**Background**
We supply robots to builders of press and sheet-cutting lines, who fit them into their own machines. They need a six-axis robot arm on a pedestal, with a vacuum gripper, that takes steel sheets from a stack and lays them on a machine table. Their lines differ, so one robot must suit stations on any side.

**Goals**
- Reach 3 m from the waist axis to the wrist centre.
- Carry 290 kg at the tool flange: 200 kg of sheet, the rest gripper. Sheets are carried flat.
- Handle sheets of 3 by 1.5 m up to 5 mm thick, and smaller blanks that leave part of the gripper uncovered.
- Serve stack tops and tables 0.6 to 1.5 m above the floor, out to 2.6 m.
- Turn half a turn each way, and make a half turn with full load in 3 s.
- Lay sheets repeatably within 2 mm.

**Constraints**
- 300 robots a year.
- At most 3.3 t with pedestal and gripper, on a floor area of 1.6 by 1.9 m.
- Supply: 400 V three-phase and air at 6 bar. The control cabinet stands apart, and its leads come along the floor.
- Tool flange to ISO 9409-1-160-6-M10, because some builders fit their own grippers.
- The air carries oil mist and metal grit.
- Any motor can be exchanged in the line without taking the arm apart.
- The arm holds its load when power fails. A trapped person can be freed with the drives off, and a runaway turn is stopped, to ISO 10218-1. The robot works in a fenced cell.
- The maker is a heavy-machinery builder with an iron foundry. It has no permanent moulds or press tools for a series of this size, and fitters build each robot by hand under a crane.

# The design

**What the load does to the arm**

The worst holding case is the lower arm level. Beyond the elbow hang 290 kg of payload and, by estimate, 500 kg of forearm and wrist: 790 × 9.81 × 1.05 m = 8.1 kN m. The lower arm adds about 1.1 kN m. About the elbow, payload and wrist make 420 × 9.81 × 1.51 m = 6.2 kN m. A shoulder drive in series with the elbow would hold both moments, some 15 kN m.

**Keeping the elbow drive off the elbow**

A motor and reducer at the elbow is the simplest layout. It loses twice: the shoulder must carry the forearm's moment as well, and the unit's 109 kg adds 1.1 kN m. I put the elbow drive on the turret, opposite the shoulder drive. It turns a 400 mm crank, and a rear link as long as the lower arm (1,050 mm) pulls an equal tail on the forearm. The forearm's moment then goes straight to the turret.

The price is range. A parallelogram can't fold flat, so the forearm swings 105° against the lower arm and never comes into line with it. The links would give 3.04 m in line; at the stop they give 2.95 m.

**Springs against the arm's weight**

About 9.2 kN m remains at the shoulder, too much for a 7 kN m reducer. To take off 2.8 kN m, a counterweight 0.5 m behind the axis would need some 570 kg and break the 3.3 t limit. Two nests of tension springs run instead from a pin 255 mm above the shoulder to the elbow axis. With the arm level they pull 11.2 kN on a 248 mm lever, which is 2.8 kN m. With the links' share, about 6.65 kN m is left, an estimate still to be tested.

**Six drives**

Shoulder and elbow each have the same type of motor and cycloidal reducer: 36 N m × 236 × 0.82 = 7.0 kN m. The elbow needs about 5.9 kN m with the gripper hanging, since the wrist motors behind it help.

The three wrist motors stand behind the elbow. At the wrist, their 37.5 kg would add 0.56 kN m to the elbow's load. Three concentric tubes carry their motion forward, and the reducers sit at the wrist, so the tubes carry little torque. The thin inner tubes would whirl, so each runs on two small bearings inside the next tube.

| Axis | Holds | Needs |
|---|---|---|
| Roll | 12 × 201 × 0.83 = 2.0 kN m | 1.8 kN m |
| Bend | 12 × 208 × 0.8 = 2.0 kN m | 1.8 kN m |
| Flange | 0.8 kN m, peak 2.0 | acceleration only, its axis upright |

The 1.8 kN m is for a sheet held upright: 200 kg at 0.68 m plus 90 kg at about 0.5 m from the wrist centre. Flat sheets ask for less.

**A waist with an open middle**

A solid reducer on the waist axis would block the way for cables and air. A crossed-roller slewing ring leaves the centre open. Its 105 teeth are driven by a 28-tooth pinion on a reducer 399 mm off the axis, 180:1 in all.

An upright motor doesn't fit under that reducer: from its face, 371 mm above the feet, 63 mm of flange and 310 mm of motor end below them. The motor therefore lies level and drives through a spiral mitre pair.

An eccentric ring round the reducer sets the last mesh to 0.10 mm of play. On a 315 mm radius that is 1 mm at 3 m.

Peak torque is 14 kN m. With an estimated inertia of 4,800 kg m² it gives 2.9 rad/s², so a half turn at 100°/s takes 1.8 + 0.6 = 2.4 s.

**Stopping after a full half turn**

A fixed dog and a fixed stop can't allow 180° each way, because their widths take up part of the circle. A lever on the turret swings 35° to either side when it meets the dog, and this gives the missing angle. Two polyurethane pads cushion it.

**Height and footing**

The cups hang 680 mm below the wrist centre. The 510 mm pedestal puts the shoulder at 1,650 mm, so a level arm holds the cups at 970 mm, near the middle of the height range. At 1.5 m the robot still reaches 2.89 m; standing on the floor it would reach 2.72 m.

If both arm drives peak together with the lower arm upright, their 35 kN m and a thrust of 17.5 / 1.05 = 16.7 kN at shoulder height make some 63 kN m at the floor. Five anchors on a 1.29 m base then take 9.8 kN each, with the robot's own weight left out.

**Holding the sheet**

Three long tubes carry seven 100 mm cups each. At 0.6 bar of vacuum they pull 21 × 7,850 mm² × 0.06 N/mm² = 9.9 kN, against 2.0 kN of sheet. Each row has its own ejector and check valve. A flow valve in each cup shuts when it lies open, so that small blanks can still hold. Spring plungers with 25 mm of stroke take up an uneven stack.

At 100°/s and 2.6 m the sheet pulls sideways with 200 × 1.75² × 2.6 = 1.6 kN, and speeding up or braking at 2.9 rad/s² adds 200 × 2.9 × 2.6 = 1.5 kN across that, 2.2 kN in all; on oil, with friction about 0.1, flat cups would hold 0.1 × (9.9 − 2.0) = 0.8 kN. The cups are therefore cleated: ribs inside the lip press through the oil. Full speed asks them for a friction of 2.2 / 7.9 = 0.28. A half turn in 3 s, at 80°/s and 1.9 rad/s², pulls with 1.4 kN and asks for 0.18. Their grip on oily sheet must be measured, and sets the turn's speed and acceleration in the controller.

**Iron, steel and how they are made**

The large bodies are ductile iron, cast in sand round foam patterns routed from board. This needs no metal mould and no draft, and allows hollow ribbed shapes that would take long to weld. Machined faces carry 3 mm of stock. Shoulder covers, yokes and the stop dog come from ordinary patterns with draft. The pedestal is welded from plate, and its seats are milled afterwards. Pins and gears are turned from 42CrMo4, and gears are hobbed and induction hardened. The long shafts are sawn from tube of the same steel. Motors, reducers, mitre gears, slewing ring, bearings, springs and vacuum parts are bought. Lip seals and closed gear rooms keep grit out.

**Cables and air**

The harness rises through the waist, passes inside the lower arm and loops round the wrist motors. It is laid into open saddles with its plugs on, and then the caps are screwed down. Air and gripper signals run in a conduit along the forearm, with slack for half a turn of roll and flange.

**Building and servicing it**

Fitters join turret, slewing ring and base on a stand, set the waist mesh, and lower them onto two pins in the pedestal. Lower arm and crank go between the cheeks, and the reducers enter from outside. Elbow housing, rear link, springs, forearm, wrist, shafts and gripper follow. Each motor comes off with four screws, once the arm is propped. Every motor has a spring-closed brake. Six release levers work only while a key switch is held, on 24 V from the cabinet. A freed shoulder or elbow sinks under its load, so the arm must be propped or slung first. A 7 Ah battery in the cabinet keeps the 24 V up when the mains fail: all six brakes draw 3 × 1 + 3 × 0.6 = 4.8 A, which it gives for at least half an hour.

**Check against the brief**

- Reach 3 m: missed by about 50 mm, the price of the parallelogram. The shoulder axis must move 50 mm outward on the turret: 2.95 + 0.05 = 3.00 m, at slightly more inertia. The turret's casting and the cable runs have to be worked out for it.
- Payload 290 kg, carried flat: to be tested. By estimate the shoulder holds it with only 5% to spare. The gripper as drawn weighs about 93 kg, 3 kg over its share, and its frame or plate must be lightened. A full sheet held upright on a level forearm would need about 7.7 kN m at the elbow, so that is for short moves only.
- Sheet size and small blanks: lifting force met for a full sheet, 9.9 kN against 2.0; for small blanks the vacuum left beside open cups has to be measured; grip on oily sheet in a fast turn counts as missed until the cleated cups' measured friction reaches 0.18; droop of thin sheets to be tested.
- Heights out to 2.6 m: met, 2.89 m at the highest.
- Half turn each way: met. Half turn in 3 s: 2.4 s calculated, to be tested; the cups' grip may slow it.
- Laying within 2 mm: to be tested.
- Mass: met, about 2,970 kg estimated, of 3,300. Floor area: met, 1.37 by 1.65 m with the cable tray, of 1.6 by 1.9.
- Supplies and tool flange: met, with 400 V motors, 6 bar ejectors and six M10 threads on a 160 mm circle. Motor exchange: met, four screws each.
- Oil mist and grit: sealing to be tested.
- 300 robots a year: not shown. Each large casting uses up a foam pattern, and the hours for routing and fitting have to be worked out.
- Holding on power failure and hand release: provided, with the mains on or off; to be tested. The shoulder's brake must hold 6,650 / 236 = 28 N m; the brakes' torque isn't in the model yet and must be specified.
- Stopping a runaway turn: missed at full speed by the stop alone. The pads absorb 0.9 kJ, the loaded robot at 35°/s. At full speed it carries about 7 kJ, so the cabinet's safety module must brake first. After a harder blow, pads, lever, dog and screws are renewed. Steel crush tubes must replace the pads, whose 60 mm is too short for hydraulic absorbers; the tubes' force and a stronger lever, pin and dog have to be worked out, then tried at full speed.

Two more weak spots remain. The gripper conduit bends to about 40 mm radius at the ends of the wrist's travel, where its moving cable usually needs 7.5 × 7.4 = 56 mm. It is a wearing part until its loop is laid wider, which must come before release. The rear flanges of elbow housing and forearm tube lie lowest in their moulds, and the first castings need an ultrasonic check there.

The model that follows still lacks the crush tubes (with the stronger lever, pin and dog), the shoulder shift, the lighter gripper, the wider conduit loop and the brakes' torque. The tubes protect people and the shift gives the 3 m asked for. The robot can't be released until all five are in, nor before the cups' grip on oily sheet is measured.

design.py (build123d, millimetres) builds the pieces and their assembly, and ends with product, the parts list, where each made piece names the folder of its shop programs. Its other words: bodies: what moves as one, the first standing still; joins: how the copies of a body hold; joints: a tree, each at 0 in the pose drawn; stops: copies that meet at the end of a range; loops: pins that close a linkage; couples: gears, screws, belts and cables; followers: pushed along until they touch; springs: their two ends; order: each copy with the way it comes from, and how far; show: about six seconds of the product at work; stands: false if it is held, hung or bolted down; mounted: what a wall, door or bench holds; pushed: stays until it is moved on; yearly: how many are made in a year; spec: the ratings, loads, sizes and flows of such a product; drives: what moves each axis; tools: tool points with their payload; harnesses: wires and cables with their ends, holds and runs, cut to length. Part 1 of 5:

FILE: design.py
"""Six-axis parallelogram robot of 3 m reach on a pedestal, with a vacuum gripper for sheets."""

from collections import defaultdict
from contextlib import contextmanager
from functools import cache
from math import acos, atan2, cos, degrees, hypot, log, pi, radians, sin, sqrt, tan
from typing import NamedTuple

from build123d import *


# ---------------------------------------------------------------- axes and pose
PEDESTAL_H = 510
SHOULDER_OUT, SHOULDER_UP = 460, 1140
ARM_L = 1050
FOREARM_UP, FOREARM_L = 250, 1510
FLANGE_OUT = 282
CRANK_L, CRANK_DROP = 400, 15
ARM_LEAN, FOREARM_DIP = 8, 5.5

# ---------------------------------------------------------------- shop sizes
STOCK = 3  # on cast faces that are machined
LEAD = 0.8  # lead-in of milled seats
EDGE = 0.5  # chamfer of turned edges and of large plates
BRUSHED_EDGE = 0.25  # what the deburring brush takes off the cut edges of sheet
SLIP = 0.05  # comes off a pilot or a pin
TIGHT = 0.04  # goes onto a pressed shaft
SNUG = 0.012  # interference of a bearing's ring on a ground seat
BOND = 0.025  # play of a bearing's other ring, which slides in and is bonded
EASY = 0.03  # play of a keyed hub on a motor's shaft
GRIP = 0.03  # comes off the seat of a large bearing's outer ring
PLAY = 0.15  # comes off the largest pilots
DRAFT = 2  # degrees, on pieces that are moulded from a pattern
DATUM_D = 8  # reamed holes that take the gauge by which an axis is zeroed
BACKLASH, LAPPED_BACKLASH = 0.05, 0.04  # modules of play in a mesh ahead of a reducer: spur gears, mitre pairs
WAIST_BACKLASH, SPLINE_BACKLASH = 0.1, 0.03  # play of the waist's last mesh, and of a spline
SHIM_T = 2  # a shim is ground on fitting, to the mounting distance that is marked on its mitre pair
PRESSURE_ANGLE = 20
PITCH = {3: 0.5, 4: 0.7, 5: 0.8, 6: 1, 8: 1.25, 10: 1.5, 12: 1.75, 16: 2, 20: 2.5, 24: 3}
TAP_DRILL = {3: 2.5, 4: 3.3, 5: 4.2, 6: 5, 8: 6.8, 10: 8.5, 12: 10.2, 16: 14, 20: 17.5, 24: 21}
CLEARANCE = {3: 3.4, 4: 4.5, 5: 5.5, 6: 6.6, 8: 9, 10: 11, 12: 13.5, 16: 17.5, 20: 22, 24: 25}
HEAD = {3: (5.5, 2.5), 4: (7, 3), 5: (8.5, 4), 6: (10, 5), 8: (13, 6), 10: (16, 8), 12: (18, 10), 16: (24, 14)}  # ISO 4762: head, key

# ---------------------------------------------------------------- pedestal
FLOOR_W, FLOOR_L, FLOOR_T = 1370, 1570, 20
PEDESTAL_W, PEDESTAL_L, TOP_T = 960, 1210, 40
WALL_T = 12
SPOT_D, SPOT_DEPTH = 76, 2  # seats for the feet, milled to one level after welding
WALL_H = PEDESTAL_H + SPOT_DEPTH - FLOOR_T - TOP_T
WALL_INSET = 4  # land for the weld under the top plate
ANCHOR_X, ANCHOR_PITCH = 645, 375
TRAY_X, TRAY_W, TRAY_DEEP, TRAY_T, TRAY_R, TRAY_DROP, TRAY_RUN = -95, 200, 60, 2, 200, 240, 60

# ---------------------------------------------------------------- base, from its feet
COLUMN_R, CAST_WALL = 275, 18
RING_R, RING_Z, DECK_Z, CASTLE_Z, CASTLE_PITCH = 436, 435, 480, 503, 15
WELL_R, SLEW_Z, SLEW_H, SLEW_STEP, SLEW_BORE, SLEW_RACE = 334, 415, 44, 12, 474, 544
BOWL_R, RING_STEP, RING_STEP_ANGLE = 356, 16, 34
WAIST_SEAL_Z, TRACK_D, TRACK_H = 473, 650, 13  # the seal, and its ground track on the drum
ECCENTRIC_D, ECCENTRIC_PLAY, ECCENTRICITY = 258, 0.1, 0.2
BOX_W, BOX_Y, BOX_H, BOX_BLEND = 480, -505, 295, 450
FOOT_T, FOOT_RIM, FOOT_SEAT_D = 50, 3, 58
FEET = [(side * x, y) for side in (-1, 1) for x, y in ((280, -440), (290, -350), (225, 400))]
FOOT_DOWELS, FOOT_DOWEL_D, FOOT_DOWEL_L, FOOT_DOWEL_IN = [(305, -398), (228, 340)], 20, 60, 28
GEARBOX_ANGLE, GEARBOX_Z, LEDGE_Z, BULGE_R, BULGE_Z = 151, 371, 414, 122, 492
WAIST_MOTOR_TURN, WAIST_MOTOR_OUT, WAIST_MOTOR_Z = 15, 275, 205
PANEL_W, PANEL_H, PANEL_T, PANEL_Z = 468, 258, 4, 160
SOCKETS_X, SOCKET_Y, SWITCH_X, AIR_AT, USER_AT, EARTH_AT = (-115, -35), -15, -190, (180, 10), (62, 75), (-200, -105)
KEY_AT = (125, 75)
BOARD_W, BOARD_H, BOARD_T, BOARD_AT, STANDOFF_H = 130, 80, 1.6, (85, -55), 15

# ---------------------------------------------------------------- turret, from the base's feet
DRUM_R, DRUM_BORE_R, DRUM_TOP, SKIRT_TOP = 328, 272, 558, 655
DRUM_Z = SLEW_Z + SLEW_H + SLEW_STEP
DRUM_PILOT = 566
BARREL_R = 210
CHEEK_IN = (-250, 235)
LUG_Y, LUG_R, LUG_HOLE = 85, 52, 42
BALANCER_UP, BALANCER_X, ANCHOR_LUG_X = 255, 356, 290
GAUGE_R, GAUGE_ANGLE = 238, 14  # the calibration ear, from the shoulder axis
STOP_Y, STOP_SWING, STOP_BOSS_H, STOP_BLOCK_H, SKIRT_Y = -210, 35, 25, 87, -150
LEVER_L, LEVER_W, LEVER_T, BUFFER_L, BUFFER_W = 205, 50, 40, 165, 60
DOG_TIP, DOG_BACK, DOG_H, DOG_FOOT_L, DOG_FOOT_H = 361, 433, 127, 200, 52
RAIL_L, RAIL_W, RAIL_T, RAIL_Y = 360, 70, 15, -205
GUIDE_X, GUIDE_T, GUIDE_FOOT, BAR_Y = 10, 4, 70, -40
GUIDE_CLAMPS = ((45, 760), (195, 950))

# ---------------------------------------------------------------- lower arm, crank and rear link
ARM_LEFT, ARM_BULGE, ARM_HUB_RIGHT, ARM_RIGHT = -180, -240, 50, 75
HUB_R, EAR_R, EAR_T = 162, 88, 55
ARM_WALL = 17
ARM_ROWS = [  # height, left, right, rear, front
    (0, ARM_BULGE, ARM_HUB_RIGHT, -158, 158),
    (230, ARM_BULGE, ARM_HUB_RIGHT, -138, 138),
    (455, ARM_BULGE, ARM_HUB_RIGHT, -130, 122),
    (475, ARM_BULGE, ARM_RIGHT - 2, -129, 120),
    (815, ARM_BULGE, ARM_RIGHT - 2, -102, 84),
    (935, ARM_LEFT + 2, ARM_RIGHT - 2, -94, 84),
    (ARM_L, ARM_LEFT + 2, ARM_RIGHT - 2, -86, 84),
]
ARM_PANEL = [(92, 235, 14), (-70, 390, 20), (-50, 795, 34), (28, 795, 34)]
WINDOW_X, WINDOW_Z, WINDOW_W, WINDOW_H = -98, 618, 155, 165
ARM_CLAMPS_X, ARM_CLAMPS_Z = -85, (580, 690)  # their caps and screws go in through the window
CRANK_LEFT, CRANK_RIGHT = 55, 135
CRANK_JOURNAL_L, CRANK_SEAT_LIP = 37, 7  # the lip in the arm's hub shuts the crank's bearing in
FORK_LEFT, FORK_RIGHT, FORK_GAP, FORK_R = 80, 230, 66, 50
LINK_X = (FORK_LEFT + FORK_RIGHT) / 2
LINK_W, EYE_W, EYE_R = 80, 56, 48
LINK_BODY = [(-62, 84, 8), (14, 149, 8), (-8, 223, 60), (3, 797, 60), (-72, 952, 6), (-158, 430, 400)]

# ---------------------------------------------------------------- balancer
YOKE_T, YOKE_WEB, YOKE_R, YOKE_PIN = 40, 20, 40, 35
YOKE_SEAT_D, YOKE_SEAT_L, YOKE_COLLAR, YOKE_NIP = 62, 36, 44, 0.2  # each pivot's roller bearing, whose inner ring the end washer clamps to a collar
LOWER_YOKE_W, LOWER_YOKE_H, UPPER_YOKE_H = 160, 165, 140
SPRING_APART, SPRING_FREE, PLUG_COILS = 104, 480, 2.5
HOOD_W, HOOD_D, HOOD_L, HOOD_T, HOOD_LIP = 214, 110, 660, 2, 56
UPPER_YOKE_W = HOOD_W - 2 * HOOD_T

# ---------------------------------------------------------------- forearm, from the elbow axis
ELBOW_LEFT = -225
CHEEK_R = 105
ELBOW_DRUM_R, ELBOW_DRUM_FRONT, CASE_JOINT, CASE_REAR, CASE_Z, CASE_PILOT = 222, -160, -355, -485, 235, 330
CASE_OUTLINE = [(-196, 300, 24), (-188, 112, 24), (-48, 30, 24), (142, 42, 14), (142, 388, 30), (-50, 396, 60)]
TUBE_D, TUBE_REAR, TUBE_FRONT, TUBE_FLANGE_T, TUBE_REAR_D, TUBE_PILOT = 164, 215, 1255, 25, 232, 160
TUBE_WALL = 12
GEAR_W, GEAR_PLANE, GEAR_STEP = 16, -411, 20  # front face of the first wheel, and from wheel to wheel
MOTOR_ANGLES = {"roll": -64, "bend": 207, "flange": 42}
BANDS_Y, CONDUIT_UP, CONDUIT_D = (470, 1165), 142, 35
TOP_PAD_Z, TOP_BRACKET_X, HANGER_X, HANGER_Y = 450, -70, -112, -400

# ---------------------------------------------------------------- wrist, from its centre
WRIST_R, WRIST_LEFT, WRIST_RIGHT, NECK_L = 95, -100, 95, 150
TILT_IN, TILT_LEFT, TILT_RIGHT, TILT_BOTTOM, LAY_Z, BRIDGE_R = 105, -145, 153, -193, -144, 37
SIDE_COVER = [(-84, 92, 74), (84, 92, 74), (76, -110, 200), (56, -192, 36), (-56, -192, 36), (-76, -110, 200)]
SIDE_COVER_H = 42
COVER_FIELD_W, COVER_FIELD_H, COVER_FIELD_Y = 74, 40, -138  # sunk for the axis mark
SIDE_COVER_ROOM = [(-44, 70, 40), (44, 70, 40), (58, -75, 60), (32, -182, 24), (-32, -182, 24), (-58, -75, 60)]

# ---------------------------------------------------------------- gripper, from the tool flange
ADAPTER_H, ADAPTER_TOP_D, ADAPTER_FOOT_D = 184, 204, 248
PLATE_W, PLATE_L, PLATE_T, CROSS_BEAM_X = 300, 620, 12, 130
FRAME_L, FRAME_W, BEAM_W, BEAM_H = 2960, 740, 40, 80
BEAM_WALL = 2.5
CUP_PITCH, CUP_COUNT, CUP_D = 420, 7, 100
BEAMS_Y = [k * (FRAME_W - BEAM_W) / 2 for k in (-1, 0, 1)]
CLIP_W, CLIP_T, CLIP_H, CLIP_SCREWS, BRACKET_H, BRACKET_FOOT, STEM_OUT = 50, 4, 106, 88, 135, 46, 28


# ================================================================ features
WAYS = {  # outward direction and x of a face
    "up": ((0, 0, 1), (1, 0, 0)),
    "down": ((0, 0, -1), (1, 0, 0)),
    "left": ((-1, 0, 0), (0, -1, 0)),
    "right": ((1, 0, 0), (0, 1, 0)),
    "front": ((0, 1, 0), (-1, 0, 0)),
    "rear": ((0, -1, 0), (1, 0, 0)),
}
HERE = Location()
OVER = Rot(180, 0, 0)


def facing(way, x=0, y=0, z=0):
    """A place on a face; its z points out of the metal."""
    out, across = WAYS[way]
    return Plane((x, y, z), x_dir=across, z_dir=out).location


def out(z):
    return Pos(0, 0, z)


def spin(angle):
    return Rot(0, 0, angle)


def polar(radius, angle):
    return radius * cos(radians(angle)), radius * sin(radians(angle))


def circle(d, count, start=0):
    return [polar(d / 2, start + 360 * k / count) for k in range(count)]


def grid(w, h):
    return sorted({(a * w / 2, b * h / 2) for a in (-1, 1) for b in (-1, 1)})


def oblong(x0, x1, y0, y1, r=0):
    return [(x0, y0, r), (x1, y0, r), (x1, y1, r), (x0, y1, r)]


def centred(w, h, r=0, x=0, y=0):
    return oblong(x - w / 2, x + w / 2, y - h / 2, y + h / 2, r)


def sketch(corners):
    """A face through corners (x, y), or (x, y, radius) where they are rounded."""
    points, edges, ends = [Vector(c[:2]) for c in corners], [], []
    for before, p, after, corner in zip(points[-1:] + points, points, points[1:] + points[:1], corners):
        a, b, r = (before - p).normalized(), (after - p).normalized(), sum(corner[2:])
        half = radians(a.get_angle(b)) / 2
        ends.append((p + a * (r / tan(half)), p + (a + b).normalized() * (r / sin(half) - r), p + b * (r / tan(half))) if r else (p,))
    for here, there in zip(ends, ends[1:] + ends[:1]):
        edges += [Edge.make_three_point_arc(*here)] if len(here) > 1 else []
        edges.append(Edge.make_line(here[-1], there[0]))
    return Face(Wire(edges))


def slab(at, corners, z0, z1, mode=Mode.ADD):
    """Extrudes a sketch along the z of a place."""
    extrude(at * out(z0) * sketch(corners), z1 - z0, dir=Plane(at).z_dir, mode=mode)


def drafted(at, corners, height, mode=Mode.ADD):
    """Extrudes a sketch with the draft and the rounded edges that a pattern needs."""
    with BuildPart(mode=Mode.PRIVATE) as boss:
        extrude(sketch(corners), height, dir=(0, 0, 1), taper=DRAFT)
        fillet(boss.faces().sort_by(Axis.Z)[-1].edges(), 2)
    add(at * boss.part, mode=mode)


def framed_pad(at, w, h, depth):
    """A raised field with a rim, which carries an axis mark."""
    slab(at, centred(w, h, 7), -depth, 0)
    slab(at, centred(w - 10, h - 10, 3), -2, 0, Mode.SUBTRACT)


def rod(at, d, z0, z1, mode=Mode.ADD):
    add(at * out(z0) * Solid.make_cylinder(d / 2, z1 - z0), mode=mode)


def revolved(corners):
    return Solid.revolve(Plane.XZ * sketch(corners), 360, Axis.Z)


def spun(at, corners, mode=Mode.ADD):
    """Revolves a sketch of (radius, z) about the z of a place."""
    add(at * revolved(corners), mode=mode)


def lofted(at, rows, mode=Mode.ADD, ruled=True):
    """Lofts through rows of (z, corners)."""
    loft([at * out(z) * sketch(corners) for z, corners in rows], ruled=ruled, mode=mode)


class Drill(NamedTuple):
    """A drilled hole, with its thread's size and length if it is tapped."""

    at: Location
    d: float
    depth: float
    tap: int = 0
    thread: float = 0


class Seat(NamedTuple):
    """A milled round: a face (no depth), a bore or, with island, the floor round a spigot. core is the cast hole or the spigot."""

    at: Location
    d: float
    depth: float = 0
    core: float = 0
    lead: float = 0
    island: bool = False
    above: float = STOCK + 0.5


def stepped(at, face_d, core, *bores):
    """A face, and below it bores of (diameter, depth from the face)."""
    seats, top = [Seat(at, face_d, 0, core)], 0
    for d, depth in bores:
        seats.append(Seat(at * out(-top), d, depth - top, core, LEAD, above=0))
        top = depth
    return seats


def spigot(at, face_d, d, height, core):
    """A face with a pilot that stands on it."""
    return [Seat(at * out(height), d + 4 * STOCK, 0, core), Seat(at * out(height), face_d, height, d, LEAD, True, 0)]


def tapped(at, size, thread):
    return Drill(at, TAP_DRILL[size], thread + round(3 * PITCH[size]), size, thread)


def port(at, wall):
    """A plugged hole by which a gear room is filled or drained."""
    return Drill(at, TAP_DRILL[10], wall + 5, 10, 14)


def nipple_hole(at, depth):
    """M10 x 1, for a grease nipple to DIN 71412."""
    return Drill(at, 9, depth, 10, 8)


def datum(at, depth=12):
    return Drill(at, DATUM_D, depth)


def clamping(at, spots, depth, d=10, sink=18):
    """Holes by which a casting is screwed to the machine's table; the heads lie below the face."""
    return [Drill(at * Pos(*spot), *size) for spot in spots for size in ((d, depth), (min(2 * d, sink), 6))]


class Bolts(NamedTuple):
    """A pattern of screws. at is the tapped face; the heads bear grip above it."""

    at: Location
    spots: list
    size: int
    length: float
    grip: float

    def seen(self, frame):
        return self._replace(at=frame * self.at)

    def within(self, frame):
        return self.seen(frame.inverse())

    def places(self, z=0):
        return [self.at * Pos(x, y, z) for x, y in self.spots]

    def threads(self, through=0):
        length = through or self.length - self.grip + round(2 * PITCH[self.size])
        return [tapped(p, self.size, length) for p in self.places()]

    def holes(self, above=0):
        return [Drill(p, CLEARANCE[self.size], self.grip + above) for p in self.places(self.grip + above)]

    def sinks(self, depth):
        return [Seat(p, HEAD[self.size][0] + 2, depth, CLEARANCE[self.size], above=0) for p in self.places(self.grip + depth)]

    def cuts(self):
        """Its clearance holes, for a flat blank."""
        return [(x, y, CLEARANCE[self.size]) for x, y in self.spots]


@cache
def drill_shape(d, depth, tap, thread):
    mouth = [(tap / 2, 0), (tap / 2, -thread), (d / 2, -thread)] if tap else [(d / 2, 0)]
    return revolved([(0, 0), *mouth, (d / 2, -depth), (0, -depth - d / 2 / tan(radians(59)))])


@cache
def seat_shape(d, depth, core, lead, island, above):
    r, c = d / 2, core / 2
    if island:
        return revolved([(c, -depth), (r, -depth), (r, 0), (c - lead, 0), (c, -lead)])
    mouth = [(r, -lead), (r + lead, 0)] if lead else [(r, above)]
    inner = 0 if depth else max(c - STOCK, 0)
    return revolved([(inner, -depth), (r, -depth), *mouth, (inner, above)])


def machine(*features):
    """Cuts lists of seats and holes from the part that is being built."""
    for group in features:
        add([f.at * (drill_shape if isinstance(f, Drill) else seat_shape)(*f[1:]) for f in group], mode=Mode.SUBTRACT)


class Turned(NamedTuple):
    """A lathe piece from z = 0 upward: steps of (diameter, length), or (diameter, length, end diameter) for a cone."""

    outside: list
    inside: list = []

    @property
    def length(self):
        return sum(step[1] for step in self.outside)

    def contour(self, side):
        """The (radius, z) of the outside (1) or the bore (-1), with every standing edge chamfered."""
        steps, points, z = self.outside if side > 0 else self.inside, [], 0
        radii = [(s[0] / 2, (s[2] if len(s) > 2 else s[0]) / 2) for s in steps]
        for k, ((r0, r1), step) in enumerate(zip(radii, steps)):
            first = k == 0 or side * (r0 - radii[k - 1][1]) > 2 * EDGE
            last = k == len(steps) - 1 or side * (r1 - radii[k + 1][0]) > 2 * EDGE
            points += [(r0 - side * EDGE, z), (r0, z + EDGE)] if first else [(r0, z)]
            z += step[1]
            points += [(r1, z - EDGE), (r1 - side * EDGE, z)] if last else [(r1, z)]
        return list(dict.fromkeys(points)) or [(0, 0), (0, self.length)]


def turn(shape):
    spun(HERE, shape.contour(1) + shape.contour(-1)[::-1])


class Key(NamedTuple):
    """A parallel key, DIN 6885 A: width, height, length, and its depth in the shaft."""

    w: float
    h: float
    length: float
    depth: float

    def seat(self, d, z):
        """Its place on the floor of a keyway that faces +x."""
        return Plane((d / 2 - self.depth, 0, z), x_dir=(0, 0, 1), z_dir=(1, 0, 0)).location

    def reach(self, d):
        """From the axis to the floor of the hub's keyway."""
        return d / 2 - self.depth + self.h + 0.3


def key_shape(key, at, mode):
    with BuildSketch() as slot:
        SlotOverall(key.length, key.w)
    extrude(at * slot.face(), key.h, dir=Plane(at).z_dir, mode=mode)


def hub_keyway(key, d, z0, z1):
    slab(HERE, oblong(0, key.reach(d), -key.w / 2, key.w / 2), z0, z1, Mode.SUBTRACT)


class Teeth(NamedTuple):
    module: float
    count: int
    backlash: float

    @property
    def r(self):
        return self.module * self.count / 2

    @property
    def tip_d(self):
        return self.module * (self.count + 2)


def running(module, count, play=BACKLASH):
    """Teeth that are thinned by half of their mesh's play."""
    return Teeth(module, count, play * module / 2)


def tooth_flank(module, count, backlash, addendum):
    """One side of the gap about +x, from the root that a hob leaves to the tip: the ends and middles of four arcs."""
    r, a, nose = module * count / 2, radians(PRESSURE_ANGLE), 0.2 * module
    half, sunk = pi * module / 4 + backlash / 2, 1.25 * module - nose
    corner, points = half - sunk * tan(a) - nose / cos(a), []
    for share in (0, 0.25, 0.6, 0.88, 1):
        lean = (pi / 2 - a) * share
        x, y = r - sunk - nose * cos(lean), sunk * tan(lean) + nose * sin(lean)
        points.append((hypot(x, y), degrees(atan2(y, x) + (corner - sunk * tan(lean)) / r)))
    start = points[-1][0]
    for share in (0.2, 0.45, 0.7, 1):
        radius = start + (r + addendum * module - start) * share
        b = acos(r * cos(a) / radius)
        points.append((radius, degrees(half / r + tan(b) - b - tan(a) + a)))
    return points


def gap_edges(flank, turned):
    """Both flanks and the floor of one gap."""
    sides = [[polar(radius, turned + s * angle) for radius, angle in flank] for s in (-1, 1)]
    return [Edge.make_three_point_arc(*side[k : k + 3]) for side in sides for k in range(0, 8, 2)] + [Edge.make_line(sides[0][0], sides[1][0])]


def tooth_outline(teeth, addendum=1):
    flank, step, edges = tooth_flank(*teeth, addendum), 360 / teeth.count, []
    tip, angle = flank[-1]
    for k in range(teeth.count):
        edges += gap_edges(flank, k * step) + [Edge.make_three_point_arc(*(polar(tip, k * step + a) for a in (angle, step / 2, step - angle)))]
    return Wire(edges)


def add_teeth(teeth, z0, z1, bore):
    """Extrudes a toothed rim."""
    extrude(out(z0) * Face(tooth_outline(teeth), [Wire.make_circle(bore / 2)]), z1 - z0, dir=(0, 0, 1), clean=False)


SPLINE_L, SPLINE_LEAD, SPLINE_HUB = 30, 1.5, 18  # on a shaft's end, its chamfer, and in the hub
RUN_OUT_W, RUN_OUT_DEPTH = 12, 2.3  # behind the splines, where the hob runs out
STUB_L, STUB_IN = 50, 25  # the splined end is a piece of its own, brazed into its tube


def spline(d):
    """Involute splines of module 1 on a shaft of this size."""
    return Teeth(1, round(d) - 2, SPLINE_BACKLASH / 2)


def splined_bore(at, d, mouth):
    """Takes a shaft whose end lies at a place: a funnel at z = mouth and a plain bore centre it, and pointed teeth turn it into mesh."""
    r = d / 2
    extrude(at * out(-5) * Face(tooth_outline(spline(d)._replace(backlash=-SPLINE_BACKLASH / 2), 1.1)), SPLINE_HUB + 8, dir=Plane(at).z_dir, mode=Mode.SUBTRACT, clean=False)
    guide = [(0, -5), (r - 1.8, -5), (r - 1.8, SPLINE_HUB), (r + 0.25, SPLINE_HUB + 2), (r + 0.25, mouth - 3), (r + 2.5, mouth), (0, mouth)]
    add(at * revolved(guide), mode=Mode.SUBTRACT, clean=False)


class Gear(NamedTuple):
    """A spur gear with its teeth from z = 0 to width."""

    teeth: Teeth
    shape: Turned
    bore: float = 0
    key: Key = None

    @property
    def width(self):
        return self.shape.outside[0][1]


def gear_part(g, *features):
    rim = g.teeth.r - 1.5 * g.teeth.module
    with BuildPart() as part:
        spun(HERE, [(rim, 0), (rim, g.width), *g.shape.contour(1)[4:], *g.shape.contour(-1)[::-1]])
        if g.key:
            hub_keyway(g.key, g.bore, 0, g.shape.length)
        machine(*features)
        add_teeth(g.teeth, 0, g.width, 2 * rim)
    return part.part


class Sheet(NamedTuple):
    """A flat blank: thickness, outline, holes (x, y, d), cut-outs, square bends (x, inside radius) that fold it upward, the faces of a plate whose rim is ground to a chamfer, and whether all cut edges are brushed."""

    t: float
    outline: list
    holes: list = []
    windows: list = []
    bends: list = []
    broken: tuple = ()
    brushed: bool = False


def disc(t, d, holes):
    """A round blank: a shim or a washer."""
    return Sheet(t, centred(d, d, d / 2 - 0.1), holes)


def k_factor(t, r):
    return 0.38 if r <= t else 0.43 if r <= 3 * t else 0.5


def bend_allowance(t, r):
    return pi / 2 * (r + k_factor(t, r) * t)


def deduction(t):
    """What a square bend of radius t takes off the sum of its legs' outside lengths."""
    return 4 * t - bend_allowance(t, t)


def blank(sheet):
    with BuildSketch() as flat:
        add(sketch(sheet.outline))
        for window in sheet.windows:
            add(sketch(window), mode=Mode.SUBTRACT)
        for x, y, d in sheet.holes:
            with Locations((x, y)):
                Circle(d / 2, mode=Mode.SUBTRACT)
    return flat.face()


def strip(flat, x0, x1):
    with BuildSketch() as leg:
        add(flat)
        add(sketch(oblong(x0, x1, -FRAME_L, FRAME_L)), mode=Mode.INTERSECT)
    return leg.face()


def sheet_part(sheet, *features):
    flat, frame, start = blank(sheet), HERE, -FRAME_L
    with BuildPart() as part:
        for x, r in sheet.bends:
            half = bend_allowance(sheet.t, r) / 2
            extrude(frame * strip(flat, start, x - half), sheet.t, dir=Plane(frame).z_dir)
            zone = strip(flat, x - half, x + half).bounding_box()
            section = facing("right", x - half) * sketch(oblong(zone.min.Y, zone.max.Y, 0, sheet.t))
            add(frame * Solid.revolve(section, 90, Axis((x - half, 0, r + sheet.t), (0, -1, 0))))
            frame = frame * Pos(x - half + r + sheet.t, 0, r + sheet.t) * Rot(0, -90, 0) * Pos(-x - half, 0, 0)
            start = x + half
        extrude(frame * strip(flat, start, FRAME_L), sheet.t, dir=Plane(frame).z_dir)
        for side in sheet.broken:
            chamfer(part.faces().sort_by(Axis((0, 0, 0), WAYS[side][0]))[-1].outer_wire().edges(), EDGE)
        if sheet.brushed:
            chamfer([edge for edge in part.edges() if abs(edge.length - sheet.t) > 0.01], BRUSHED_EDGE)
        machine(*features)
    return part.part


def turned_part(shape, *features):
    with BuildPart() as part:
        turn(shape)
        machine(*features)
    return part.part


def machined(casting, seats, holes):
    with BuildPart() as part:
        add(casting)
        machine(*seats.values(), holes)
    return part.part


# ================================================================ bought units
MOTOR_KEY, WRIST_MOTOR_KEY, TUBE_KEY, SMALL_KEY = Key(10, 8, 63, 5), Key(8, 7, 40, 4), Key(8, 7, 18, 4), Key(5, 5, 14, 3)
PINION_KEY, TAIL_KEY = MOTOR_KEY._replace(length=28), SMALL_KEY._replace(length=25)


class Servo(NamedTuple):
    """A housed servo motor: flange on z = 0, shaft toward -z, angled M23 sockets on +y. Its torque is what it holds at a stand, its power the mean over a cycle."""

    title: str
    side: float
    length: float
    pilot: float
    shaft_d: float
    shaft_l: float
    key: Key
    bolts: Bolts
    kg: float

    def sockets(self):
        """The mouths of the power and the encoder socket."""
        return [Pos(x, self.side / 2 + 19, self.length - 50) * OVER for x in (-19, 19)]


MOTORS = {
    "Main motor": Servo("AC servo motor 400 V 5.4 kW 36 Nm 4500 rpm with 24 V brake and absolute encoder", 190, 310, 180, 38, 80, MOTOR_KEY, Bolts(HERE, circle(215, 4, 45), 12, 35, 16), 33),
    "Wrist motor": Servo("AC servo motor 400 V 2.6 kW 12 Nm 4500 rpm with 24 V brake and absolute encoder", 126, 220, 110, 24, 50, WRIST_MOTOR_KEY, Bolts(HERE, circle(145, 4, 45), 8, 25, 12), 13),
    "Flange motor": Servo("AC servo motor 400 V 2.3 kW 11 Nm 4500 rpm with 24 V brake and absolute encoder", 126, 200, 110, 24, 50, WRIST_MOTOR_KEY, Bolts(HERE, circle(145, 4, 45), 8, 25, 12), 11.5),
}
MAIN_MOTOR, WRIST_MOTOR = MOTORS["Main motor"], MOTORS["Wrist motor"]
ROTOR_AT, BRAKE_AT, ENCODER_AT = (0.12, 0.58), (0.66, 0.78), (0.84, 0.95)  # shares of a motor's length
DRAW_BOLT = Bolts(OVER, [(0, 0)], 12, 60, 40)  # in the centre thread of a main motor's shaft, DIN 332
# A wrist motor's pinion slides on over the key, so that no force passes the motor's bearings. It is bonded, and clamped to the shaft's collar by a screw in its centre thread
COLLAR_OUT, PINION_WASHER_T = 4, 5
WRIST_DRAW_BOLT, ROLL_DRAW_BOLT = (Bolts(OVER, [(0, 0)], 8, length, overhang + PINION_WASHER_T) for length, overhang in ((20, 0.5), (45, 24)))
CAGES_AT, CAGE_W = (0.03, 0.6), 10  # the ball cages of its two bearings
END_COVER_L = 55


def centre_thread(m):
    return (DRAW_BOLT if m == MAIN_MOTOR else ROLL_DRAW_BOLT).seen(out(-m.shaft_l)).threads()


def make_motor(m):
    h, leg, flange = m.side / 2, round(0.285 * m.side), m.bolts.grip
    seam = m.length - END_COVER_L
    octagon = [(h, h - leg), (h - leg, h), (leg - h, h), (-h, h - leg), (-h, leg - h), (leg - h, -h), (h - leg, -h), (h, leg - h)]
    with BuildPart() as part:
        slab(HERE, centred(m.side, m.side, 12), 0, seam)
        for x, y in grid(m.side, m.side):
            rod(Pos(x, y), round(1.6 * leg), flange, m.length, Mode.SUBTRACT)
        slab(HERE, [(0.97 * x, 0.97 * y) for x, y in octagon], seam, seam + 1)
        slab(HERE, [(x, y, 8) for x, y in octagon], seam + 1, m.length)
        chamfer(part.faces().sort_by(Axis.Z)[-1].edges(), 2)
        for x, y in grid(m.side - 12, m.side - 2 * leg - 6):  # the end cover's screws, in notches
            slab(HERE, centred(24, 15, 4, x * (1 + 4 / abs(x)), y), seam + 14, m.length, Mode.SUBTRACT)
            rod(Pos(x, y, seam + 14), HEAD[5][0], 0, 5)
            slab(Pos(x, y, seam + 14), hexagon(HEAD[5][1]), 2, 5, Mode.SUBTRACT)
        rod(HERE, m.pilot - SLIP, -3.5, 0)
        for mouth in m.sockets():
            rod(mouth, 23, -10, 0)
            slab(mouth, [(-14, -14, 13), (14, -14, 13), (14, 22), (-14, 22)], -42, -10)
        rod(HERE, m.shaft_d + SLIP, -4, ENCODER_AT[1] * m.length, Mode.SUBTRACT)
        if m != MAIN_MOTOR:
            rod(HERE, m.shaft_d + 9, -COLLAR_OUT, 2, Mode.SUBTRACT)
        rod(HERE, m.side / 2 + 2, ROTOR_AT[0] * m.length - 0.1, ROTOR_AT[1] * m.length + 0.1, Mode.SUBTRACT)
        for share, (a, b) in ((0.65, BRAKE_AT), (0.45, ENCODER_AT)):
            rod(HERE, share * m.side, a * m.length, b * m.length, Mode.SUBTRACT)
        for share in CAGES_AT:
            rod(out(share * m.length), m.shaft_d + 2 * CAGE_W + SLIP, -SLIP, CAGE_W + SLIP, Mode.SUBTRACT)
        machine(m.bolts.holes())
    return part.part


def make_rotor(m):
    with BuildPart() as part:
        rod(HERE, m.shaft_d, -m.shaft_l, ENCODER_AT[1] * m.length - 2)
        rod(HERE, m.side / 2, ROTOR_AT[0] * m.length, ROTOR_AT[1] * m.length)
        key_shape(m.key, m.key.seat(m.shaft_d, m.key.length / 2 + 1 - m.shaft_l), Mode.ADD)
        if m != MAIN_MOTOR:
            rod(HERE, m.shaft_d + 8, -COLLAR_OUT, 1)
        machine(centre_thread(m))
    return part.part


def make_ring(bore, d, z0, z1):
    with BuildPart() as part:
        spun(HERE, oblong(bore / 2, d / 2, z0, z1))
    return part.part


def make_seal(bore, d, width):
    return make_ring(bore, d, 0, width)  # as it sits; free, its rim is 0.3 larger and its sprung lip smaller


def make_cage(m):
    return make_ring(m.shaft_d + SLIP, m.shaft_d + 2 * CAGE_W, 0, CAGE_W)


def make_brake(m):
    return make_ring(m.shaft_d + 1, 0.65 * m.side, *(share * m.length for share in BRAKE_AT))


def make_encoder(m):
    return make_ring(m.shaft_d + 1, 0.45 * m.side, *(share * m.length for share in ENCODER_AT))


class Reducer(NamedTuple):
    """A cycloidal reducer with its own bearings and seal: flange above z = 0 on the input side, body and carrier below"""

    title: str
    ratio: int
    flange_d: float
    flange_t: float
    body_d: float
    body_l: float
    carrier_d: float
    carrier_l: float
    pilot: float
    input_d: float
    kg: float

    @property
    def output(self):
        return out(-self.carrier_l)


RECESS, PILOT_H = 5, 6  # a reducer's centring recess and its carrier's pilot
REDUCERS = {  # the torque in the title is the mean for 6,000 hours of running; each may start, stop and hold 2.5 times as much
    "Waist reducer": Reducer("cycloidal reducer 1600 Nm", 48, 310, 63, 250, 30, 200, 50, 60, 40, 38),
    "Main reducer": Reducer("cycloidal reducer 7000 Nm", 236, 396, 15, 340, 115, 290, 132, 120, 60, 76),
    "Roll reducer": Reducer("hollow cycloidal reducer 2000 Nm", 67, 256, 30, 178, 70, 156, 75, 108, 70, 19),
    "Bend reducer": Reducer("cycloidal reducer 2000 Nm", 151, 238, 32, 198, 50, 156, 58, 108, 54, 20),
    "Flange reducer": Reducer("cycloidal reducer 850 Nm", 65, 210, 66, 170, 2, 156, 4, 80, 30, 14),
}
WAIST_RV, MAIN_RV, ROLL_RV, BEND_RV, FLANGE_RV = REDUCERS.values()
GEARBOX_SPOTS = circle(278, 32)
WAIST_CASE_BOLTS = Bolts(HERE, GEARBOX_SPOTS[1::2], 10, 70, 50)
WAIST_CASE_HOLES = WAIST_CASE_BOLTS._replace(spots=GEARBOX_SPOTS)
WAIST_TRIAL_SPOTS = WAIST_CASE_BOLTS.spots[::4]
ANGLE_BOLTS = Bolts(HERE, GEARBOX_SPOTS[4::4], 10, 120, 100)
WAIST_OUTPUT_BOLTS = Bolts(WAIST_RV.output, circle(110, 8), 12, 110, 88)
COVER_BOLTS = Bolts(HERE, circle(368, 32), 10, 45, 26)
MAIN_OUTPUT_BOLTS = Bolts(MAIN_RV.output, circle(240, 12, 15), 16, 140, 118)
ROLL_CASE_BOLTS = Bolts(out(ROLL_RV.flange_t), circle(204, 12, 15), 12, 45, TUBE_FLANGE_T)
ROLL_OUTPUT_BOLTS = Bolts(ROLL_RV.output, circle(132, 10), 10, 80, 64)
BEND_CASE_CIRCLE = 218
# The bend case's screws bear on its steel flange and hold 5,900 N m by friction; two coiled pins back them. The cover has screws of its own.
BEND_CASE_BOLTS = Bolts(HERE, circle(BEND_CASE_CIRCLE, 12, 15), 8, 40, BEND_RV.flange_t - 9)
BEND_COVER_BOLTS = Bolts(out(BEND_RV.flange_t), circle(BEND_CASE_CIRCLE, 6, 30), 6, 20, 10)
CASE_PINS, CASE_PIN_D, CASE_PIN_L, CASE_PIN_IN = circle(BEND_CASE_CIRCLE, 2, 120), 8, 50, 22
BEND_CASE_HOLES = BEND_CASE_BOLTS.holes() + BEND_CASE_BOLTS.sinks(9) + BEND_COVER_BOLTS.threads() + [Drill(Pos(*spot, BEND_RV.flange_t), CASE_PIN_D, BEND_RV.flange_t) for spot in CASE_PINS]
BEND_OUTPUT_BOLTS = Bolts(BEND_RV.output, circle(132, 10), 10, 65, 48)
FLANGE_CASE_BOLTS = Bolts(out(FLANGE_RV.flange_t) * OVER, circle(191, 12, 15), 8, 30, 17)
FLANGE_OUTPUT_BOLTS = Bolts(FLANGE_RV.output * OVER, circle(126, 6, 30), 10, 25, 8)
REDUCER_HOLES = {  # in the case, and in the carrier
    WAIST_RV: (WAIST_CASE_HOLES.holes() + WAIST_CASE_HOLES.sinks(13), WAIST_OUTPUT_BOLTS.holes() + WAIST_OUTPUT_BOLTS.sinks(20)),
    MAIN_RV: (COVER_BOLTS.holes(), MAIN_OUTPUT_BOLTS.holes() + MAIN_OUTPUT_BOLTS.sinks(20)),
    ROLL_RV: (ROLL_CASE_BOLTS.threads(), ROLL_OUTPUT_BOLTS.holes() + ROLL_OUTPUT_BOLTS.sinks(35)),
    BEND_RV: (BEND_CASE_HOLES, BEND_OUTPUT_BOLTS.holes() + BEND_OUTPUT_BOLTS.sinks(35)),
    FLANGE_RV: (FLANGE_CASE_BOLTS.holes() + FLANGE_CASE_BOLTS.sinks(FLANGE_RV.flange_t - FLANGE_CASE_BOLTS.grip), FLANGE_OUTPUT_BOLTS.threads()),
}


def make_reducer_case(r):
    middle = (r.flange_t - r.body_l) / 2
    with BuildPart() as part:
        rod(HERE, r.flange_d, 0, r.flange_t)
        chamfer(part.edges().filter_by(GeomType.CIRCLE), 1)
        rod(HERE, r.body_d - SLIP, -r.body_l, 0)
        rod(HERE, r.body_d, r.flange_t - RECESS - 1, r.flange_t, Mode.SUBTRACT)
        rod(HERE, r.carrier_d + 0.1, -r.body_l, r.flange_t, Mode.SUBTRACT)
        rod(HERE, r.carrier_d + 8.1, middle - 10.05, middle + 10.05, Mode.SUBTRACT)
        if r == BEND_RV:  # the bridge that steadies the input shaft's end
            slab(spin(18 - FOREARM_DIP), centred(r.carrier_d + 10, 18), r.flange_t - 9.5, r.flange_t - RECESS - 1)
        if r == FLANGE_RV:  # the groove in which its screws' heads show
            spun(FLANGE_CASE_BOLTS.at * out(FLANGE_CASE_BOLTS.grip), oblong(92, r.flange_d, 0, 10), Mode.SUBTRACT)
        machine(REDUCER_HOLES[r][0])
    return part.part


def make_reducer_carrier(r):
    middle = (r.flange_t - r.body_l) / 2
    with BuildPart() as part:
        rod(HERE, r.carrier_d, -r.carrier_l, r.flange_t - 10)
        rod(HERE, r.carrier_d + 8, middle - 10, middle + 10)
        rod(r.output, r.pilot - SLIP, -PILOT_H, 0)
        rod(HERE, r.input_d + 0.1, -r.carrier_l - PILOT_H, r.flange_t, Mode.SUBTRACT)
        if r != MAIN_RV:
            rod(HERE, r.input_d + 10.1, middle - 5.05, middle + 5.05, Mode.SUBTRACT)
        machine(REDUCER_HOLES[r][1])
    return part.part


class Mitre(NamedTuple):
    """A hardened mitre gear of a lapped pair, its hub and bore ground to order, with its cone's apex at the origin; hub: (diameter, to z); without a key its bore is splined"""

    teeth: Teeth
    face: float
    hub: tuple
    bore: float
    key: Key = None
    shaft_end: float = 0
    spiral: float = 0  # degrees, + is right-handed

    @property
    def back(self):
        return self.hub[-1][1]


# The waist's and the bend's pairs run at 14 and 15 m/s and have spiral teeth; the flange's stay under 5 m/s and are straight.
SPIRAL = 35
WAIST_BEVEL, BEND_BEVEL, SMALL_BEVEL = (running(module, count, LAPPED_BACKLASH) for module, count in ((4, 22), (3, 30), (2, 22)))
MITRES = {
    "Waist mitre gear": Mitre(WAIST_BEVEL, 20, ((56, 85),), 30, TUBE_KEY, spiral=SPIRAL),
    "Waist mitre pinion": Mitre(WAIST_BEVEL, 20, ((48, 56), (40 + SNUG, 150), (40, 160), (38 + EASY + TIGHT, 192)), 0, PINION_KEY, spiral=-SPIRAL),
    "Bend mitre gear": Mitre(BEND_BEVEL, 17, ((58, 56), (50, 90)), 35, TUBE_KEY, spiral=SPIRAL),
    "Bend mitre pinion": Mitre(BEND_BEVEL, 17, ((58, 56), (50 + SNUG, 90), (48, 137)), 35, shaft_end=97, spiral=-SPIRAL),
    "Flange mitre gear": Mitre(SMALL_BEVEL, 10, ((35, 35), (28, 44)), 16, SMALL_KEY),
    # It runs inside the bend pinion, on two ball bearings 47 apart, which bear 3.1 and 1 kN at the drive's peak.
    "Flange mitre pinion": Mitre(SMALL_BEVEL, 10, ((35, 35), (30 + SNUG, 44), (28, 83), (25 + SNUG, 90)), 17, shaft_end=20),
}
WAIST_MITRE, WAIST_MITRE_PINION, BEND_MITRE, BEND_MITRE_PINION, SMALL_MITRE, SMALL_MITRE_PINION = MITRES.values()
APEX = GEARBOX_Z - WAIST_MOTOR_Z  # of the waist mitre pair, in the reducer's frame
PINION_KEY_AT = PINION_KEY.seat(MAIN_MOTOR.shaft_d, WAIST_MITRE_PINION.back - PINION_KEY.length / 2 - 2)
ROLL_SHAFT_D, ROLL_SHAFT_IN, ROLL_HUB = 55, 25, 30  # the shaft ends this far past the reducer's flange, whose input hub stands out behind


def make_reducer_input(r):
    middle = (r.flange_t - r.body_l) / 2
    with BuildPart() as part:
        if r == MAIN_RV:  # the input gear, which the motor's shaft carries
            turn(Turned([(44, DRAW_BOLT.grip), (r.input_d, 76)], [(CLEARANCE[12], DRAW_BOLT.grip), (MAIN_MOTOR.shaft_d + EASY, 76)]))
            hub_keyway(MOTOR_KEY, MAIN_MOTOR.shaft_d, DRAW_BOLT.grip, DRAW_BOLT.grip + 76)
            return part.part
        rod(HERE, r.input_d, 4 - r.carrier_l, r.flange_t - 10)
        rod(HERE, r.input_d + 10, middle - 5, middle + 5)
        if r == ROLL_RV:
            hub = r.flange_t + ROLL_HUB
            spun(HERE, [(0, 0), (r.input_d / 2, 0), (r.input_d / 2, hub - 3), (r.input_d / 2 - 1, hub), (0, hub)])
            rod(HERE, 45, -r.carrier_l, 0, Mode.SUBTRACT)
            splined_bore(out(-ROLL_SHAFT_IN), ROLL_SHAFT_D, hub + ROLL_SHAFT_IN)
            return part.part
        gear, apex = {WAIST_RV: (WAIST_MITRE, out(APEX) * OVER), BEND_RV: (BEND_MITRE, out(-TILT_RIGHT)), FLANGE_RV: (SMALL_MITRE, out(r.flange_t + LAY_Z - TILT_BOTTOM) * OVER)}[r]
        rod(apex, gear.bore + TIGHT, gear.teeth.r, gear.back)
        rod(apex, gear.bore + 8, gear.back, gear.back + 32)
        key_shape(gear.key, apex * gear.key.seat(gear.bore, (gear.teeth.r + gear.back) / 2), Mode.ADD)
    return part.part


def mitre_gap(g, toe):
    """One tooth gap: its outline on the back cone, lofted toward the apex along a line or a spiral."""
    module, count, backlash = g.teeth
    r, twist = g.teeth.r, degrees(tan(radians(g.spiral))) * sqrt(2)
    cone = r * sqrt(2)
    flank = tooth_flank(module, count * sqrt(2), backlash, 1.2)
    leads = [twist * log(hypot(cone, x - cone, y) / cone) / sqrt(2) for x, y in (polar(*p) for p in flank)]  # off the pitch point, the outline lies further along the spiral
    sides = [[polar(radius, s * angle + lead) for (radius, angle), lead in zip(flank, leads)] for s in (-1, 1)]
    outline = Wire([Edge.make_three_point_arc(*side[k : k + 3]) for side in sides for k in range(0, 8, 2)] + [Edge.make_line(sides[0][k], sides[1][k]) for k in (0, -1)])
    heel = Plane((0, 0, 2 * r), x_dir=(1, 0, -1), z_dir=(1, 0, 1)) * outline
    steps = 5 if g.spiral else 1
    shares = [toe - 0.05 + (1.1 - toe) * k / steps for k in range(steps + 1)]
    return Solid.make_loft([spin(twist * log(share)) * heel.scale(share, about=(0, 0, 0)) for share in shares])


def make_mitre(g):
    m, r = g.teeth.module, g.teeth.r
    toe, tip, root = 1 - g.face / (r * sqrt(2)), m / sqrt(2), 2 * m / sqrt(2)
    hub, z = [], r + root
    for d, to in g.hub:
        hub, z = hub + [(d / 2, z), (d / 2, to)], to
    gap = mitre_gap(g, toe)
    with BuildPart() as part:
        spun(HERE, [(0, (r + root) * toe), ((r - root) * toe, (r + root) * toe), ((r + tip) * toe, (r - tip) * toe), (r + tip, r - tip), (r - root, r + root), *hub, (0, z)])
        if not g.key:
            splined_bore(out(g.shaft_end), g.bore, z - g.shaft_end)
        elif g.bore:
            rod(HERE, g.bore, 0, z, Mode.SUBTRACT)
            hub_keyway(g.key, g.bore, 0, z)
        else:
            key_shape(g.key, PINION_KEY_AT, Mode.SUBTRACT)
        if g == BEND_MITRE_PINION:  # seats and shoulders of the two bearings that carry the smaller pinion
            for seat, shoulder, depth in ((47, 43, SMALL_MITRE.back), (37, 34, SMALL_MITRE_PINION.back)):
                rod(HERE, seat + BOND, 0, depth, Mode.SUBTRACT)
                rod(HERE, shoulder, 0, depth + 3, Mode.SUBTRACT)
        add([spin(360 * k / g.teeth.count) * gap for k in range(g.teeth.count)], mode=Mode.SUBTRACT, clean=False)
    return part.part


BEARINGS = {  # kind, bore, outside, width, grams
    "5007": ("sealed full-complement roller bearing SL04", 35, 62, 36, 450),
    "6004": ("sealed ball bearing", 20, 42, 12, 69),
    "6010": ("sealed ball bearing", 50, 80, 16, 260),
    "6011": ("sealed ball bearing", 55, 90, 18, 390),
    "6014": ("sealed ball bearing", 70, 110, 20, 600),
    "6015": ("sealed ball bearing", 75, 115, 20, 640),
    "6703": ("sealed thin-section ball bearing", 17, 23, 4, 4),
    "6707": ("sealed thin-section ball bearing", 35, 44, 5, 15),
    "6805": ("ball bearing", 25, 37, 7, 22),
    "6906": ("ball bearing", 30, 47, 9, 50),
    "6910": ("ball bearing", 50, 72, 12, 130),
    "23020": ("sealed spherical roller bearing", 100, 150, 37, 2300),
    "32008": ("sealed taper roller bearing", 40, 68, 19, 280),
    "32016": ("taper roller bearing", 80, 125, 29, 1290),
}
CAGED = "6906"  # its ball cage is a piece of its own
SEALS = {  # bore, outside, width
    "Waist seal": (TRACK_D, 2 * DRUM_R + 20, 7),
    "Motor seal": (60, 80, 10),
    "Elbow seal": (95, 125, 10),
    "Ear seal": (80, 110, 7),
    "Pin seal": (70, 100, 10),
}


def make_bearing_ring(number, inner):
    _, bore, d, width, _ = BEARINGS[number]
    race, balls = bore + 0.4 * (d - bore), min(3, (d - bore) / 4)
    with BuildPart() as part:
        if inner:
            rod(HERE, race, 0, width)
            rod(HERE, race + balls, width / 3, 2 * width / 3)
            rod(HERE, bore, 0, width, Mode.SUBTRACT)
        else:
            spun(HERE, oblong(race / 2 + 0.03, d / 2, 0, width))
            rod(HERE, race + balls + 0.06 + 2 * (number == CAGED), width / 3 - 0.03, 2 * width / 3 + 0.03, Mode.SUBTRACT)
        seat = bore if inner else d
        chamfer([e for e in part.edges().filter_by(GeomType.CIRCLE) if abs(2 * e.radius - seat) < 0.01], EDGE)
    return part.part


def make_bearing_cage():
    _, bore, d, width, _ = BEARINGS[CAGED]
    race = bore + 0.4 * (d - bore)
    return make_ring(race + 3.06, race + 5, width / 3, 2 * width / 3)


def hexagon(across):
    return circle(across / cos(radians(30)), 6)

def make_screw(size, length):
    head, key = HEAD[size]
    with BuildPart() as part:
        spun(HERE, [(0, -length), (size / 2, -length), (size / 2, 0), (head / 2, 0), (head / 2, 0.9 * size), (head / 2 - 0.1 * size, size), (0, size)])
        slab(HERE, hexagon(key), 0.45 * size, size, Mode.SUBTRACT)
    return part.part


def make_hex(across, height, bore=0, shank=0, length=0):
    """A nut, a standoff or a hexagon bolt."""
    with BuildPart() as part:
        slab(HERE, hexagon(across), 0, height)
        if bore:
            rod(HERE, bore, 0, height, Mode.SUBTRACT)
        else:
            rod(HERE, shank, -length, 0)
    return part.part


def make_lock_nut():
    with BuildPart() as part:
        slab(HERE, hexagon(10), 0, 5.2)
        rod(HERE, 9, 5.2, 7)
        rod(HERE, 6, 0, 7, Mode.SUBTRACT)
    return part.part


def make_shaft_nut():
    """KM 8, with a locking insert."""
    with BuildPart() as part:
        spun(HERE, [(20, 0), (25, 0), (29, 2), (29, 9), (20, 9)])
        for k in range(4):
            slab(spin(90 * k), centred(5, 6, x=29), 0, 9, Mode.SUBTRACT)
    return part.part


def make_nipple():
    with BuildPart() as part:
        spun(HERE, [(0, -5.5), (5, -5.5), (5, 3), (2.3, 5.5), (2.3, 7), (3.25, 8.5), (2, 10.5), (0, 10.5)])
        slab(HERE, hexagon(11), 0, 3)
    return part.part


def make_key(key):
    with BuildPart() as part:
        key_shape(key, HERE, Mode.ADD)
    return part.part


# The waist's last mesh is set at the tightest place of a whole turn, after the pinion is hardened; its play is 1.1 minutes of arc.
SLEW_TEETH, WAIST_TEETH = Teeth(6, 105, WAIST_BACKLASH / 2), Teeth(6, 28, WAIST_BACKLASH / 2)
SLEW_BOLTS = Bolts(out(SLEW_Z), circle(505, 24, GEARBOX_ANGLE + 7.5), 12, 50, 30)  # the turret is swung round by hand to reach each from above
TURRET_BOLTS = Bolts(facing("down", z=DRUM_Z), circle(590, 16, 11.25), 12, 50, 30)


def make_slewing_inner():
    with BuildPart() as part:
        spun(out(SLEW_Z), oblong(SLEW_BORE / 2, SLEW_RACE / 2, 0, SLEW_H))
        spun(out(SLEW_Z + 28), [(SLEW_RACE / 2, -9), (SLEW_RACE / 2 + 9, 0), (SLEW_RACE / 2, 9)])
        machine(SLEW_BOLTS.holes(), SLEW_BOLTS.sinks(14))
    return part.part


def make_slewing_outer():
    race, rim, bolts = SLEW_RACE / 2 + 0.05, SLEW_TEETH.r - 8, TURRET_BOLTS.within(spin(GEARBOX_ANGLE))
    with BuildPart() as part:
        spun(out(DRUM_Z), [(rim, -SLEW_H), (race, -SLEW_H), (race, -37), (race + 9, -28), (race, -19), (race, -RECESS - 1), (DRUM_PILOT / 2, -RECESS - 1), (DRUM_PILOT / 2, 0), (rim, 0)])
        machine(bolts.holes(), bolts.sinks(14))
        add_teeth(SLEW_TEETH, DRUM_Z - SLEW_H + 1, DRUM_Z - 1, 2 * rim - 2)
    return part.part


CLAMPS = {"Trunk clamp": 35, "Arm clamp": 26, "Conduit clamp": CONDUIT_D}
CLAMP_UP, CLAMP_SPOTS = 35, [(0, -30), (0, 30)]
CLAMP_CAP_H, CLAMP_CAP_BOLTS = 30, Bolts(out(CLAMP_UP), CLAMP_SPOTS, 6, 35, 20)
CLAMP_INSERTS = CLAMP_CAP_BOLTS.threads(CLAMP_UP)  # tapped through: the wall's screws enter from below, the cap's from above
BASE_CLAMP_BORE, BASE_CLAMP_BOLTS = 38, Bolts(HERE, CLAMP_SPOTS, 6, 80, 2 * CLAMP_UP)
PLUG_L = 54


def clamp_bolts(at, wall):
    """The screws that hold a clamp from behind the wall that it stands on."""
    return Bolts(at * OVER, CLAMP_SPOTS, 6, 16 if wall < 8 else 30 if wall < 20 else 35, wall)


def trumpet(bore):
    """A clamp's bore, flared at both ends."""
    return [(0, -15), (bore / 2 + 4, -15), (bore / 2, -9), (bore / 2, 9), (bore / 2 + 4, 15), (0, 15)]


def make_clamp(bore):
    """The open saddle into which the harness is laid."""
    with BuildPart() as part:
        slab(HERE, centred(30, 80), 0, CLAMP_UP)
        spun(facing("right", z=CLAMP_UP), trumpet(bore), Mode.SUBTRACT)
        machine(CLAMP_INSERTS)
    return part.part


def make_clamp_cap(bore):
    with BuildPart() as part:
        slab(facing("right", z=CLAMP_UP), [(-40, 0), (40, 0), (40, CLAMP_CAP_H, 8), (-40, CLAMP_CAP_H, 8)], -15, 15)
        spun(facing("right", z=CLAMP_UP), trumpet(bore), Mode.SUBTRACT)
        machine(CLAMP_CAP_BOLTS.holes(), CLAMP_CAP_BOLTS.sinks(CLAMP_CAP_H - CLAMP_CAP_BOLTS.grip))
    return part.part


def make_clamp_half():
    """One of two like halves, which are closed over the harness."""
    with BuildPart() as part:
        slab(HERE, centred(30, 80, 3), 0, CLAMP_UP)
        spun(facing("right", z=CLAMP_UP), trumpet(BASE_CLAMP_BORE), Mode.SUBTRACT)
        machine(BASE_CLAMP_BOLTS.holes())
    return part.part


BAND_BOLTS = Bolts(facing("rear", y=1), grid(TUBE_D + 22, 0), 6, 20, 8)


def make_band(upper):
    """Half of a clamp round the forearm: the saddle with the conduit's holder, or the strap below."""
    r, s = TUBE_D / 2, 1 if upper else -1
    with BuildPart() as part:
        rod(HERE, TUBE_D + 6, -12, 12)
        slab(HERE, oblong(-r - 19, r + 19, -7, 15, 2), -12, 12)
        slab(HERE, [(-50, r - 22), (50, r - 22), (50, r + 8), (30, r + 20), (30, CONDUIT_UP + 32, 8), (-30, CONDUIT_UP + 32, 8), (-30, r + 20), (-50, r + 8)], -15, 15)
        slab(HERE, [(-74, 44 - r), (-74, 20 - r), (-40, -r - 8), (40, -r - 8), (74, 20 - r), (74, 44 - r)], -24, 24)
        slab(HERE, centred(4 * r, 4 * r, y=s * (2 * r + 1)), -24, 24, Mode.INTERSECT)
        rod(HERE, TUBE_D, -24, 24, Mode.SUBTRACT)
        spun(Pos(0, CONDUIT_UP), trumpet(CONDUIT_D), Mode.SUBTRACT)
        machine(BAND_BOLTS.threads() if upper else BAND_BOLTS.holes())
    return part.part


BUFFER_BOLTS = Bolts(HERE, grid(BUFFER_L - 50, 0), 8, 20, 5)


def make_buffer_back():
    return sheet_part(Sheet(BUFFER_BOLTS.grip, centred(BUFFER_L, LEVER_T), BUFFER_BOLTS.cuts()))


def make_buffer_rubber():
    with BuildPart() as part:
        slab(HERE, centred(BUFFER_L, LEVER_T, 2), BUFFER_BOLTS.grip, BUFFER_W)
        machine(BUFFER_BOLTS.sinks(BUFFER_W))
    return part.part


CRANK_BUFFER_BOLTS = Bolts(HERE, grid(0, 44), 8, 20, 8)


def make_crank_buffer():
    with BuildPart() as part:
        slab(facing("right"), [(-44, 0), (44, 0), (44, 68, 3), (-44, 16, 3)], -22, 22)
        machine(CRANK_BUFFER_BOLTS.holes(), CRANK_BUFFER_BOLTS.sinks(60))
    return part.part


GUARD_L, GUARD_LIP = 64, 6


def make_edge_guard():
    """A rounded profile along y, sprung onto the edge of 4 mm sheet that lies toward -x."""
    with BuildPart() as part:
        slab(facing("rear"), oblong(-GUARD_LIP, 6, -3, 7, 4), -GUARD_L / 2, GUARD_L / 2)
        slab(facing("rear"), oblong(-GUARD_LIP, 0, 0, 4), -GUARD_L / 2, GUARD_L / 2, Mode.SUBTRACT)
    return part.part


GLAND_D, GLAND_BORE = 64, 46


def make_hose_gland():
    """A rounded ring in which the conduit slides."""
    r = GLAND_D / 2
    with BuildPart() as part:
        spun(HERE, [(GLAND_BORE / 2, -3, 8), (r, -3), (r, PLATE_T), (r + 6, PLATE_T), (r + 6, PLATE_T + 6, 2), (GLAND_BORE / 2, PLATE_T + 6, 11)])
    return part.part


def make_plug():
    with BuildPart() as part:
        spun(HERE, [(0, 0), (11.5, 0), (11.5, -10), (14, -10), (14, 12), (12.5, 13), (12.5, 38), (10, 42), (10, PLUG_L), (0, PLUG_L)])
    return part.part


RIVET_NUT_D = 7


def make_rivet_nut():
    with BuildPart() as part:
        spun(HERE, [(2.5, 1), (5, 1), (5, 0), (RIVET_NUT_D / 2, 0), (RIVET_NUT_D / 2, -11), (2.5, -11)])  # setting bulges it behind the wall
    return part.part


def make_tie_mount():
    with BuildPart() as part:
        slab(HERE, oblong(-8, 30, -9, 9, 3), 0, 3)
        slab(HERE, oblong(10, 28, -9, 9), 3, 9)
        slab(HERE, oblong(15, 23, -9, 9), 3, 6, Mode.SUBTRACT)
        rod(HERE, CLEARANCE[5], 0, 3, Mode.SUBTRACT)
    return part.part


SOCKET_BOLTS = Bolts(HERE, grid(32, 130), 4, 8, 4)  # size 24 B of heavy-duty connectors
SWITCH_BOLTS = Bolts(HERE, grid(0, 156), 4, 8, 4)
GLAND_AT, GLAND_L = Pos(0, -54, 86) * Rot(55, 0, 0), 36


def make_socket():
    with BuildPart() as part:
        slab(HERE, centred(44, 142, 4), 0, 4)
        slab(HERE, centred(43, 118, 5), 4, 28)
        slab(HERE, centred(34, 106, 2), -18, 0)
        for s, y in grid(2, 84):  # latches
            slab(facing("rear", y=y), [(s * x, z) for x, z in ((20, 8), (26, 8), (26, 46), (24, 46), (22.4, 38), (22.4, 36.1), (23.1, 36.1), (23.1, 12), (20, 12))], -8, 8)
        machine(SOCKET_BOLTS.holes())
    return part.part


def make_hood():
    with BuildPart() as part:
        slab(facing("right"), [(-60, 28), (60, 28), (56, 106, 30), (-60, 106, 8)], -22, 22)
        fillet(part.faces().filter_by(Axis.X).edges(), 4)
        slab(HERE, centred(46, 120, 4), 28, 36)
        slab(GLAND_AT, hexagon(36), -12, 22)
        rod(GLAND_AT, 32, 22, GLAND_L)
    return part.part


def make_switch_block():
    with BuildPart() as part:
        slab(HERE, centred(40, 168, 3), 0, 4)
        slab(HERE, centred(40, 142, 3), 4, 36)
        slab(HERE, centred(14, 26), -10, 0)
        for k in range(6):
            toggle = facing("left", -20, 22 * (k - 2.5), 20)
            rod(toggle, 11, 0, 5)
            rod(toggle, 4, 5, 10)
            rod(toggle, 6, 10, 18)
        machine(SWITCH_BOLTS.holes())
    return part.part


def make_bulkhead(d, inside, outside):
    """A fitting that is screwed into the panel."""
    with BuildPart() as part:
        rod(HERE, d, -PANEL_T - 3, 0)
        rod(HERE, d - 3, -inside, 0)
        slab(HERE, hexagon(d + 7), 0, 8)
        rod(HERE, d + 2, 8, outside)
    return part.part


COUPLING_BOLTS = Bolts(HERE, grid(30, 0), 4, 30, 26)


def make_air_coupling():
    with BuildPart() as part:
        slab(HERE, oblong(-25, 25, -6, 32, 2), 0, 26)
        rod(facing("right", 0, 19, 14), 20, -42, 42)
        machine(COUPLING_BOLTS.holes())
    return part.part
